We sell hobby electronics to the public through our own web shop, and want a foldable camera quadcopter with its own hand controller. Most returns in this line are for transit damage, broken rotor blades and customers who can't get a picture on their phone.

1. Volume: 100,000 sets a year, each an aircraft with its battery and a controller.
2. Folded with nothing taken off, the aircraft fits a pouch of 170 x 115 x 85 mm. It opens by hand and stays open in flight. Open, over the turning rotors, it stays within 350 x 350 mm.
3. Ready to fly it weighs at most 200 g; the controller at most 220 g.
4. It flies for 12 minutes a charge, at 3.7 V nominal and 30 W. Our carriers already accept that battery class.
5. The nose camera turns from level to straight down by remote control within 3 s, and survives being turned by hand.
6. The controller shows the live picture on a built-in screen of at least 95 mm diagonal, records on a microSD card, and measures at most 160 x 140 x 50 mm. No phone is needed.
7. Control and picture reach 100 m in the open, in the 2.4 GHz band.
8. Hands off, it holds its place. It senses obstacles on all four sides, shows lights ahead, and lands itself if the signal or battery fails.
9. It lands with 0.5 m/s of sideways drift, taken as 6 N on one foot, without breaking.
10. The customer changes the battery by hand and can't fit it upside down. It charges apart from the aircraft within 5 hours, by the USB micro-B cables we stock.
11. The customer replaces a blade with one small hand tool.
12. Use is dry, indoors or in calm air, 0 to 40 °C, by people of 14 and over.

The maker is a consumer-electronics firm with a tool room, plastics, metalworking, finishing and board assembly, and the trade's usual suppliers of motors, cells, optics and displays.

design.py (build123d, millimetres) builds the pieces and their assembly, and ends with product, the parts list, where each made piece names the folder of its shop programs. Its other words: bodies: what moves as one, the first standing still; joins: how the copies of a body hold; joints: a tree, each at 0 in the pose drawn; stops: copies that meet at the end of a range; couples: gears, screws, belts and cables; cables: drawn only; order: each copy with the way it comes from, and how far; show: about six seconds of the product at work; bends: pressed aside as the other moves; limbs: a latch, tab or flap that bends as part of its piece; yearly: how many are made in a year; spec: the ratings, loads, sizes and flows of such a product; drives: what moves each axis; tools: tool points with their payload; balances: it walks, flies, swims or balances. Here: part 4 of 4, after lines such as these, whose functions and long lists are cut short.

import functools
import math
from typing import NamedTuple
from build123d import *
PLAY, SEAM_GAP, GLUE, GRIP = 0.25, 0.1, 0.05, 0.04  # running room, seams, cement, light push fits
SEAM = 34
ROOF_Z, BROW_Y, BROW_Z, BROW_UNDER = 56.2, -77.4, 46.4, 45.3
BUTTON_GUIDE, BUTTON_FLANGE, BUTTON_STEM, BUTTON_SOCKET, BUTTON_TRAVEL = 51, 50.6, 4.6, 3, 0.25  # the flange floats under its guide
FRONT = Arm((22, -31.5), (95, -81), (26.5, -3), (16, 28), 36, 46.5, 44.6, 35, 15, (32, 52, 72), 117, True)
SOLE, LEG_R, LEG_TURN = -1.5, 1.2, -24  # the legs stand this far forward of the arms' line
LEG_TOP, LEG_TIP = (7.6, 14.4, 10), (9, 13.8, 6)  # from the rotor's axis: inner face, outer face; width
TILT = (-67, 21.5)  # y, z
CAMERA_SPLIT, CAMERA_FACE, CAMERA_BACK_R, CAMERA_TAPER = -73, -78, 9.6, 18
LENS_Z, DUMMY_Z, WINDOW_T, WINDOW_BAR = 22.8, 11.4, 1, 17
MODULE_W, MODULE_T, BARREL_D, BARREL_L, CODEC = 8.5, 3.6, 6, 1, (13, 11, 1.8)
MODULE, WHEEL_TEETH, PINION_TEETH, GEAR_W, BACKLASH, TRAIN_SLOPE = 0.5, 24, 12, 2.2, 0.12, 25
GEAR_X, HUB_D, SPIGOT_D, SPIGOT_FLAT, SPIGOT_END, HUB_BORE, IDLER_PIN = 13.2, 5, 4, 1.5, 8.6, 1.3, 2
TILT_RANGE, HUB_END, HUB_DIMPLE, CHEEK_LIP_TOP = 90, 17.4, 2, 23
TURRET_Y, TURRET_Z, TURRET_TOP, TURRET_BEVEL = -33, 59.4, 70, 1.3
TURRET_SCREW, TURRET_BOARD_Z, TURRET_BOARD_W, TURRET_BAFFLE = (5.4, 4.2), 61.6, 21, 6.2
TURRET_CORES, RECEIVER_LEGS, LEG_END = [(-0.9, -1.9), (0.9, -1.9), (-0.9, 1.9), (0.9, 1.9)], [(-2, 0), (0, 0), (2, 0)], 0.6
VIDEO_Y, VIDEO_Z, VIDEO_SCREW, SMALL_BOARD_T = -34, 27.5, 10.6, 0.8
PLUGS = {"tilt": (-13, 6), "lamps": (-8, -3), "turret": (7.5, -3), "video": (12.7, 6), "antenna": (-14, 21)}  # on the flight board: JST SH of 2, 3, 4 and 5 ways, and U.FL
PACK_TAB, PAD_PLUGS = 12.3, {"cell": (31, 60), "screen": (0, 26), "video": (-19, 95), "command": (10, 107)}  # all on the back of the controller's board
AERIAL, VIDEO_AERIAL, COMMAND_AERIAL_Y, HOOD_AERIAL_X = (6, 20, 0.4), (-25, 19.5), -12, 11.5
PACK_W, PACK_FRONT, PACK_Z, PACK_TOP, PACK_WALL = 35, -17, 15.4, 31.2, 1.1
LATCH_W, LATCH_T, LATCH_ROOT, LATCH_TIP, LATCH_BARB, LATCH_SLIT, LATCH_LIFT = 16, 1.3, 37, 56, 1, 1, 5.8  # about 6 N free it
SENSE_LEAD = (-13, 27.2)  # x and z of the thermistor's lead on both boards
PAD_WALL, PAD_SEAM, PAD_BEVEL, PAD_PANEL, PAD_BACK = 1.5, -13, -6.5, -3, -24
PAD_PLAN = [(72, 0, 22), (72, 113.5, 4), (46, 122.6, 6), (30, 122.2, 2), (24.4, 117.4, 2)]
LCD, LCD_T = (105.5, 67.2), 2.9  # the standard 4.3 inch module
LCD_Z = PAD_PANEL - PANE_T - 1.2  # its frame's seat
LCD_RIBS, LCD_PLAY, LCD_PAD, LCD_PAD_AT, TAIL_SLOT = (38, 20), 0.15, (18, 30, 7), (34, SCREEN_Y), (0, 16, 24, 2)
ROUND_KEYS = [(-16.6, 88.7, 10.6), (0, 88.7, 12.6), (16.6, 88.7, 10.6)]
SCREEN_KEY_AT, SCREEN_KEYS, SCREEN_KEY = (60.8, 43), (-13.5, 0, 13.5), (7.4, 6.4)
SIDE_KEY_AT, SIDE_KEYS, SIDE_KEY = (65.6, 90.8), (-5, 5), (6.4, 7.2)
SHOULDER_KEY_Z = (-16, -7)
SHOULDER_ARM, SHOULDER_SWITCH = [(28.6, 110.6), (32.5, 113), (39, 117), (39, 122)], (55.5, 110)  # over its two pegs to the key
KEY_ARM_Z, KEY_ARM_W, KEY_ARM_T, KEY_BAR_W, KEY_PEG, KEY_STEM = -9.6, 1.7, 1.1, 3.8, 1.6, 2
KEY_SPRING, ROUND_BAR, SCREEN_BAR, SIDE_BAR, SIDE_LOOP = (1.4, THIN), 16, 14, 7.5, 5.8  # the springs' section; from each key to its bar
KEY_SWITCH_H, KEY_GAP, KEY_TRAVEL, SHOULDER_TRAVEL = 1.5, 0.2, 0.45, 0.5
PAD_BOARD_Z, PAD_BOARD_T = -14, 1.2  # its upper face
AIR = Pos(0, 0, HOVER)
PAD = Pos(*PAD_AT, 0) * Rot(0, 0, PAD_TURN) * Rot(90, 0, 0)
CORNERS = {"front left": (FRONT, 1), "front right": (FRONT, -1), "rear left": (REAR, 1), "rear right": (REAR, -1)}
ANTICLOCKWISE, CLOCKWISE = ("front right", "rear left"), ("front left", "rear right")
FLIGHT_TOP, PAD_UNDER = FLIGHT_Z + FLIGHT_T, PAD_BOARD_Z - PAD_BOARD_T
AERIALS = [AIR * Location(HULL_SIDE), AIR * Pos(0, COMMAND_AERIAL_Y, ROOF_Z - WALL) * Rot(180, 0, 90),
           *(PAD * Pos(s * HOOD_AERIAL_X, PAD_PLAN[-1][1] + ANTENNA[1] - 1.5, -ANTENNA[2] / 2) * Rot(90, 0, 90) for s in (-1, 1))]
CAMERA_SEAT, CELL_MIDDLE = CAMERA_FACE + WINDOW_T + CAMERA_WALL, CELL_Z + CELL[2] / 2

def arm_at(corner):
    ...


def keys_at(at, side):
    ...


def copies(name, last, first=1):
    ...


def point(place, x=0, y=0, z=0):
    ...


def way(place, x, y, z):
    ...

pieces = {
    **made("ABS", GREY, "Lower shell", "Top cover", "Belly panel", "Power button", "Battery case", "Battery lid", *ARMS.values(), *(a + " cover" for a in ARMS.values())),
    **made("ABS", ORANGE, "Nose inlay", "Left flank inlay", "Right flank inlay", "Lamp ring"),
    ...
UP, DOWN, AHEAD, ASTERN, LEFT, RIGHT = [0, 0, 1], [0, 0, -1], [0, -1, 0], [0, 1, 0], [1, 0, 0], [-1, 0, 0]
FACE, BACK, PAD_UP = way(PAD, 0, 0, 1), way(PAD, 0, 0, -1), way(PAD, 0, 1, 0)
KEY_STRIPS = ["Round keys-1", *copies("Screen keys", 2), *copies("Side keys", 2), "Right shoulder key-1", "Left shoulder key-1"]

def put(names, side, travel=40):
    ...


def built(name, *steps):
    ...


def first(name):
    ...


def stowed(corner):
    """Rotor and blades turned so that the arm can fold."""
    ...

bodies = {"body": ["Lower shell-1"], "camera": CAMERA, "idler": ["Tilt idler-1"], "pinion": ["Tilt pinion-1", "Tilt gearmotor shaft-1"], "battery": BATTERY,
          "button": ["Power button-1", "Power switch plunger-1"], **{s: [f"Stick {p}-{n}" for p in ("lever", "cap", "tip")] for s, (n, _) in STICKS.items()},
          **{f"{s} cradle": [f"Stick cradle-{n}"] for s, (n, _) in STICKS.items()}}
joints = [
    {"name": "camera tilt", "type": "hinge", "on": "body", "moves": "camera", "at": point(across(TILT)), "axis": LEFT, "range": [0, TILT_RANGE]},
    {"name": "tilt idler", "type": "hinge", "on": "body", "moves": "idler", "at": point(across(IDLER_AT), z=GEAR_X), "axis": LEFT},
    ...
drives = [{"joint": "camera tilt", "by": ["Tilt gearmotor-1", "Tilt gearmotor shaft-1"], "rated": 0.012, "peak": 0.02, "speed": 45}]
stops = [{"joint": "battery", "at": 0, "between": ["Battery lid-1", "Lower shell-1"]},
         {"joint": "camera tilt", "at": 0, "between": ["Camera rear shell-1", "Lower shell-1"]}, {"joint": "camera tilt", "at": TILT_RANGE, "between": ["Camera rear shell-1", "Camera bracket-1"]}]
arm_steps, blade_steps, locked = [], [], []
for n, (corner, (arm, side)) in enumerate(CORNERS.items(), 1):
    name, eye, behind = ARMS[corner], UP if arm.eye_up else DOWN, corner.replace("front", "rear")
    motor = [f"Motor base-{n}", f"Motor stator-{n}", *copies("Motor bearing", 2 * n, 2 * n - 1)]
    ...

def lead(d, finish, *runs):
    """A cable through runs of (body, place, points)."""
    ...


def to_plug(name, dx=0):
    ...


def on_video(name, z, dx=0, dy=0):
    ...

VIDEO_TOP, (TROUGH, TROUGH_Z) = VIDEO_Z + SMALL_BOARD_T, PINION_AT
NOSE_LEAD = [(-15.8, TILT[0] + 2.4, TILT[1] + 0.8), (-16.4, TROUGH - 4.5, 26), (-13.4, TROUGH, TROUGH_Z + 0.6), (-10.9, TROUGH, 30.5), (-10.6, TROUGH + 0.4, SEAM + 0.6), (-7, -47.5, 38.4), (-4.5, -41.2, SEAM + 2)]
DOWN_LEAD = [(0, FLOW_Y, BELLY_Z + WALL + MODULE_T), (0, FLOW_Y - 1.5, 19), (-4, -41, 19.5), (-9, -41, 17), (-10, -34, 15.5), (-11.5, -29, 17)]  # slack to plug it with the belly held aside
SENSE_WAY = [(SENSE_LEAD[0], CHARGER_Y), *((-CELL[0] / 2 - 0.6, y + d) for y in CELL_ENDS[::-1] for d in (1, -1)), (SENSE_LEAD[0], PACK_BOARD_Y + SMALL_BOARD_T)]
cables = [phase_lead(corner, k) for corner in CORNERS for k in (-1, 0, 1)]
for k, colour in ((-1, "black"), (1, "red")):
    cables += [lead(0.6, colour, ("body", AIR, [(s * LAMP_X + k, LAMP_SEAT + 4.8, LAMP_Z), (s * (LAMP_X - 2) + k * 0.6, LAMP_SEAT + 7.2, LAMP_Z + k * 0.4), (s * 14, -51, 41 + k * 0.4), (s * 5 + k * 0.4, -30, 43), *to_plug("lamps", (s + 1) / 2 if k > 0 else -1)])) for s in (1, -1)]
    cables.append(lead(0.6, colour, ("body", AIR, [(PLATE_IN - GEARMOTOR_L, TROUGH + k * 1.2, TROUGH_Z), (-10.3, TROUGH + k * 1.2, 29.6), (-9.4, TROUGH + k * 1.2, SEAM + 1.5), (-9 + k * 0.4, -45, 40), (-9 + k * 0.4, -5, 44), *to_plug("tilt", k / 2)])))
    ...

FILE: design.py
for n, colour in enumerate(("red", "black", "white", "green")):
    k, (x, y) = n - 1.5, TURRET_CORES[n]
    u, v = math.copysign(0.25, x), math.copysign(0.25, y)  # each camera's four cores lie in a bundle
    cables += [
        lead(0.6, colour, ("body", AIR, [(x, TURRET_Y + y, TURRET_BOARD_Z), (x, TURRET_Y + y / 3, ROOF_Z + 1), (x, TURRET_Y + y / 3, ROOF_Z - 3), (k * 0.7, TURRET_Y + 6, 48), *to_plug("turret", k)])),
        lead(0.6, colour, ("body", AIR, [on_video("flight", VIDEO_TOP, n - 2), on_video("flight", SEAM + 2, n - 2), (6 + k * 0.7, -33, 41), (9 + k * 0.7, -10, 45), *to_plug("video", n - 2)])),
        lead(0.45, colour, ("body", AIR, [*((x + u, y + v, z) for x, y, z in DOWN_LEAD), on_video("down", VIDEO_Z - 6, dy=k), on_video("down", VIDEO_Z, dy=k)])),
        lead(0.45, colour, ("camera", AIR, [(u, CAMERA_SEAT + MODULE_T + CODEC[2], LENS_Z + v), (-1.5, TILT[0] - 1 + u, 22 + v), *((x, TILT[0] + u, TILT[1] + v) for x in (-6, -GEAR_X))]),
             ("body", AIR, [*((x, y + u, z + v) for x, y, z in NOSE_LEAD), on_video("nose", VIDEO_TOP, k)]))]


def coax(aerial, place, points):
    """From a U.FL socket to the middle of a dipole."""
    return lead(0.8, "grey", ("body", place, points), ("body", AERIALS[aerial], [(0, 0, AERIAL[2])]))


def to_hood(name, side):
    """Along the back of the controller's board, round its edge and through the shell's notch."""
    (x, y), top = PAD_PLUGS[name], PAD_PLAN[-1][1]
    return [(x, y, PAD_UNDER), (x - side * 2, y + 1, PAD_UNDER - 2), *((side * 1.2, top + v, z) for v, z in ((-6, PAD_UNDER - 2), (-3.2, PAD_UNDER + 0.4), (-2, PAD_SEAM + 0.9), (1, PAD_SEAM + 1.3))), (side * 8, top + 3.5, -10)]


cables += [
    coax(0, AIR, [on_video("antenna", VIDEO_Z), (5.5, -30, 23), (9, -30, 19.5), (14, -25.5, VIDEO_AERIAL[1])]),
    coax(1, AIR, [(*PLUGS["antenna"], FLIGHT_TOP), (-14, 23, 41), (-10, 31, 46), (-5, 24, 50), (-9, 5, 50.5), (-4, -8, 51.5)]),
    coax(2, PAD, to_hood("video", -1)), coax(3, PAD, to_hood("command", 1)),
    # the thermistor's lead lies between the cell and the wall of its case
    lead(0.6, "white", ("battery", AIR, [(x, y, SENSE_LEAD[1]) for x, y in SENSE_WAY])),
    # the screen's flat tail
    lead(0.3, "brown", ("body", PAD, [(0, 5, LCD_Z - LCD_T), (0, 11, -10.5), (*TAIL_SLOT[:2], PAD_BOARD_Z + 0.6), (*TAIL_SLOT[:2], PAD_UNDER - 0.6), (0, 20, PAD_UNDER - 2.4), (*PAD_PLUGS["screen"], PAD_UNDER)]))]


def key_limb(name, copy, place, low, high, root, axis, lever, travel=KEY_TRAVEL):
    return {"name": name, "of": copy, "box": [[*low, SHOULDER_KEY_Z[0] - 1], [*high, 1]], "at": point(place, *root, KEY_ARM_Z + KEY_SPRING[1] / 2), "axis": way(place, *axis),
            "range": [0, round(math.degrees(travel / lever), 1)]}


limbs = [{"name": "battery latch", "of": "Battery case-1", "box": [[-LATCH_W / 2 - 0.3, LATCH_ROOT, PACK_Z - 2], [LATCH_W / 2 + 0.3, LATCH_TIP + 1, PACK_Z + LATCH_T + 0.3]],
          "at": point(AIR, 0, LATCH_ROOT, PACK_Z + LATCH_T / 2), "axis": LEFT, "range": [0, LATCH_LIFT]}]
for k, (x, y, d) in enumerate(ROUND_KEYS, 1):
    lever, r = ROUND_BAR - KEY_BAR_W / 2 - SEAM_GAP, d / 2 + 1
    limbs.append(key_limb(f"round key {k}", "Round keys-1", PAD, (x - r, y - lever), (x + r, y + r), (x, y - lever), (-1, 0, 0), lever))
for n, (hand, side) in enumerate((("right", 1), ("left", -1)), 1):
    r, lever = SIDE_KEYS[1] - 1, SCREEN_BAR - KEY_BAR_W / 2 - SEAM_GAP
    limbs += [key_limb(f"{hand} screen key {k}", f"Screen keys-{n}", keys_at(SCREEN_KEY_AT, side), (-lever, y - r), (r, y + r), (-lever, y), (0, 1, 0), lever) for k, y in enumerate(SCREEN_KEYS, 1)]
    for k, y in enumerate(SIDE_KEYS, 1):
        lever, loop = SIDE_BAR - KEY_BAR_W / 2 - SEAM_GAP, math.copysign(SIDE_LOOP, y)
        low, high = sorted((y - math.copysign(r, y), y + 1.3 * loop))
        reach = math.hypot(lever, loop)
        limbs.append(key_limb(f"{hand} side key {k}", f"Side keys-{n}", keys_at(SIDE_KEY_AT, side), (-lever, low), (r, high), (-lever, y + loop), (loop / reach, lever / reach, 0), reach))
    x, y = ((a + b) / 2 for a, b in zip(*SHOULDER_ARM[1:3]))
    ends = sorted((side * (x - PLAY), side * PAD_PLAN[0][0]))
    limbs.append(key_limb(f"{hand} shoulder key", f"{hand.capitalize()} shoulder key-1", PAD, (ends[0], SHOULDER_SWITCH[1]), (ends[1], PAD_PLAN[2][1] + 4), (side * x, y), (0, 0, -side), SHOULDER_SWITCH[0] - x, SHOULDER_TRAVEL))

FRONT_FOOT = arm_at("front left") * Pos(FRONT.length, 0, SOLE + 2) * Rot(0, 0, LEG_TURN)
FOLDED = {f"{c} fold": abs(arm.fold) for c, (arm, _) in CORNERS.items()}
SPUN = {f"{c} rotor": 540 * (1 if c in ANTICLOCKWISE else -1) for c in CORNERS}
STOWED = {joint: angle + 2 * SPUN.get(joint, 0) for c in CORNERS for joint, angle in stowed(c).items()}
product = {
    "name": "Folding camera quadcopter with screen controller",
    "yearly": 100000,
    "pieces": pieces,
    "bodies": bodies,
    "joins": [
        *locked,
        *([f"{n}-1", "Top cover-1", "glue"] for n in ("Nose inlay", "Left flank inlay", "Right flank inlay")),
        *([f"{n}-1", "Lower shell-1", "glue"] for n in ("Grille", "Left lamp bezel", "Right lamp bezel")),
        *([f"{p}-{n}", f"{s} lamp bezel-1", "glue"] for n, s in ((1, "Left"), (2, "Right")) for p in ("Lamp ring", "Headlight")),
        *([f"{n}-1", "Camera bracket-1", "glue"] for n in ("Left cheek", "Right cheek", "Tilt gearmotor")),
        *([f"{n}-1", "Camera front shell-1", "glue"] for n in ("Camera window", "Nose camera")),
        *([f"{n}-1", "Camera rear shell-1", "press"] for n in ("Tilt hub", "Trunnion")),
        *([c, "Tilt hub-1", "press"] for c in copies("Friction ring", 2)),
        ["Tilt wheel-1", "Friction ring-1", "press"],
        ["Tilt pinion-1", "Tilt gearmotor shaft-1", "press"],
        ["Power button-1", "Power switch plunger-1", "press"],
        # Aerials, cells, pads, screen and downward camera are held by adhesive film
        ["Downward camera-1", "Belly panel-1", "glue"],
        *([c, f"{n}-1", "glue"] for c, n in zip(copies("Aerial", 4), ("Lower shell", "Top cover", "Antenna housing", "Antenna housing"))),
        *(j for n in (1, 2) for j in ([f"Cell pad-{n}", "Cell-1", "glue"], [f"Screen pad-{n}", "Controller board-1", "glue"])),
        ["Barometer pad-1", "Flight board-1", "glue"],
        *([c, "Flight board-1", "solder"] for c in ("Power switch-1", *copies("Battery contact", 2))),
        *([c, "Turret board-1", "solder"] for c in ("Infrared receiver-1", *copies("Infrared emitter", 4))),
        ["Battery lid-1", "Battery case-1", "weld"],  # ultrasonic
        ["Cell-1", "Battery case-1", "glue"],
        *([f"{n}-1", "Controller front shell-1", "glue"] for n in ("Screen pane", "Screen", "Antenna housing")),
        ["Controller cell-1", "Controller rear shell-1", "glue"],
        *([c, "Controller board-1", "stake"] for c in KEY_STRIPS),
        *(j for n in (1, 2) for j in ([f"Stick unit-{n}", "Controller board-1", "solder"], [f"Stick cap-{n}", f"Stick lever-{n}", "press"], [f"Stick tip-{n}", f"Stick cap-{n}", "glue"]))],
    "joints": joints,
    "stops": stops,
    "couples": [{"follows": "tilt idler", "drive": "camera tilt", "ratio": -WHEEL_TEETH / PINION_TEETH, "between": ["Tilt idler-1", "Tilt wheel-1"]},
                {"follows": "tilt pinion", "drive": "tilt idler", "ratio": -1, "between": ["Tilt pinion-1", "Tilt idler-1"]}],
    "limbs": limbs,
    "bends": [[c, "Battery board-1"] for c in copies("Battery contact", 2)],
    "drives": drives,
    "tools": [{"on": "Camera front shell-1", "at": point(AIR, 0, CAMERA_FACE, LENS_Z), "payload_kg": 0}],
    "balances": True,  # in flight, by gyro and rotor speeds; on the ground it stands on four feet
    "cables": cables,
    "order": [
        first("Lower shell-1"),
        put(["Grille-1", "Left lamp bezel-1", "Right lamp bezel-1"], AHEAD), put(copies("Lamp ring", 2), AHEAD),
        {"put": copies("Headlight", 2), "path": [[0, 8, 0], [0, 0, 20]]},
        *arm_steps,
        built("gimbal", first("Camera bracket-1"), put(["Tilt gearmotor-1", "Tilt gearmotor shaft-1"], RIGHT),
              built("camera", first("Camera front shell-1"), put("Camera window-1", AHEAD), put("Nose camera-1", ASTERN), put("Camera rear shell-1", ASTERN), put(copies("Camera screw", 2), ASTERN)),
              put("@camera", AHEAD), put("Trunnion-1", RIGHT),
              built("clutch", first("Tilt hub-1"), put("Friction ring-1", LEFT), put("Tilt wheel-1", LEFT), put("Friction ring-2", LEFT)),
              put("@clutch", LEFT), put("Tilt pinion-1", LEFT), put("Tilt idler-1", LEFT), put("Left cheek-1", LEFT), put("Right cheek-1", RIGHT)),
        put("@gimbal", DOWN), put(copies("Bracket screw", 2), UP),
        {"put": ["Aerial-1"], "path": [[-6, 0, 0], [0, 0, -30]]}, put("Video board-1", DOWN), put(copies("Video board screw", 2), DOWN),
        built("flight board", first("Flight board-1"), put(["Power switch-1", "Power switch plunger-1"], UP), put(copies("Battery contact", 2), DOWN), put(["Barometer pad-1", "Power button-1"], UP)),
        put("@flight board", UP), put(copies("Flight board screw", 4), UP),
        built("cover", first("Top cover-1"), put(["Nose inlay-1", "Left flank inlay-1", "Right flank inlay-1"], UP), put("Turret base-1", UP),
              built("sensor board", first("Turret board-1"), put([*copies("Infrared emitter", 4), "Infrared receiver-1"], UP)),
              put("@sensor board", UP), put("Turret shell-1", UP), put(copies("Turret screw", 2), DOWN), put("Aerial-2", DOWN)),
        put("@cover", UP), put(copies("Cover screw", 4), DOWN),
        built("belly", first("Belly panel-1"), put("Downward camera-1", UP)), put("@belly", DOWN), put(copies("Belly screw", 4), DOWN),
        *blade_steps,
        built("battery", first("Battery case-1"), built("padded cell", first("Cell-1"), put("Cell pad-1", AHEAD), put("Cell pad-2", ASTERN)),
              put(["Battery board-1", "@padded cell"], UP), built("lid", first("Battery lid-1"), put("Charger board-1", DOWN)), put("@lid", UP)), put("@battery", ASTERN, 80),
        built("controller", first("Controller front shell-1"), put("Screen pane-1", FACE), put("Screen-1", BACK),
              built("hood", first("Antenna housing-1"), put(copies("Aerial", 4, 3), way(PAD, 0, -1, 0))), put("@hood", PAD_UP),
              built("controller board", first("Controller board-1"), put([*copies("Stick unit", 2), *copies("Stick cradle", 2), *copies("Stick lever", 2)], FACE), put(copies("Stick cap", 2), FACE), put([*KEY_STRIPS, *copies("Screen pad", 2)], FACE)),
              put("@controller board", BACK, 50),  # the screen's tail, both aerials and the cell are plugged on its open back
              built("controller back", first("Controller rear shell-1"), put("Controller cell-1", FACE)), put("@controller back", BACK),
              put(copies("Controller screw", 6), BACK), put(copies("Stick tip", 2), FACE)),
        put("@controller", UP, 100)],
    "show": [
        {"move": {"power button": BUTTON_TRAVEL}, "seconds": 0.2}, {"move": {"power button": 0}, "light": True, "seconds": 0.2},
        {"move": {**SPUN, "camera tilt": TILT_RANGE, "left stick fore and aft": 20, "right stick sideways": -20}, "seconds": 1.5, "steady": True},
        {"move": {**{j: 2 * a for j, a in SPUN.items()}, "camera tilt": 0, "left stick fore and aft": 0, "right stick sideways": 0}, "seconds": 1.5, "steady": True},
        {"move": STOWED, "seconds": 0.8},
        {"move": {j: a for j, a in FOLDED.items() if "rear" in j}, "seconds": 1},
        {"move": {j: a for j, a in FOLDED.items() if "front" in j}, "seconds": 1}],
    # The mass is an estimate: 172 g for the aircraft and 165 g for the controller.
    "spec": {"grams": 337, "volts": 3.7, "watts": 30, "run_hours": 0.2,
             # a foot that catches in a landing with 0.5 m/s of drift
             "loads": [{"on": "Front left arm cover-1", "newtons": 6, "way": way(FRONT_FOOT, -1, 0, 0), "at": point(FRONT_FOOT, LEG_TIP[1])}]},
}
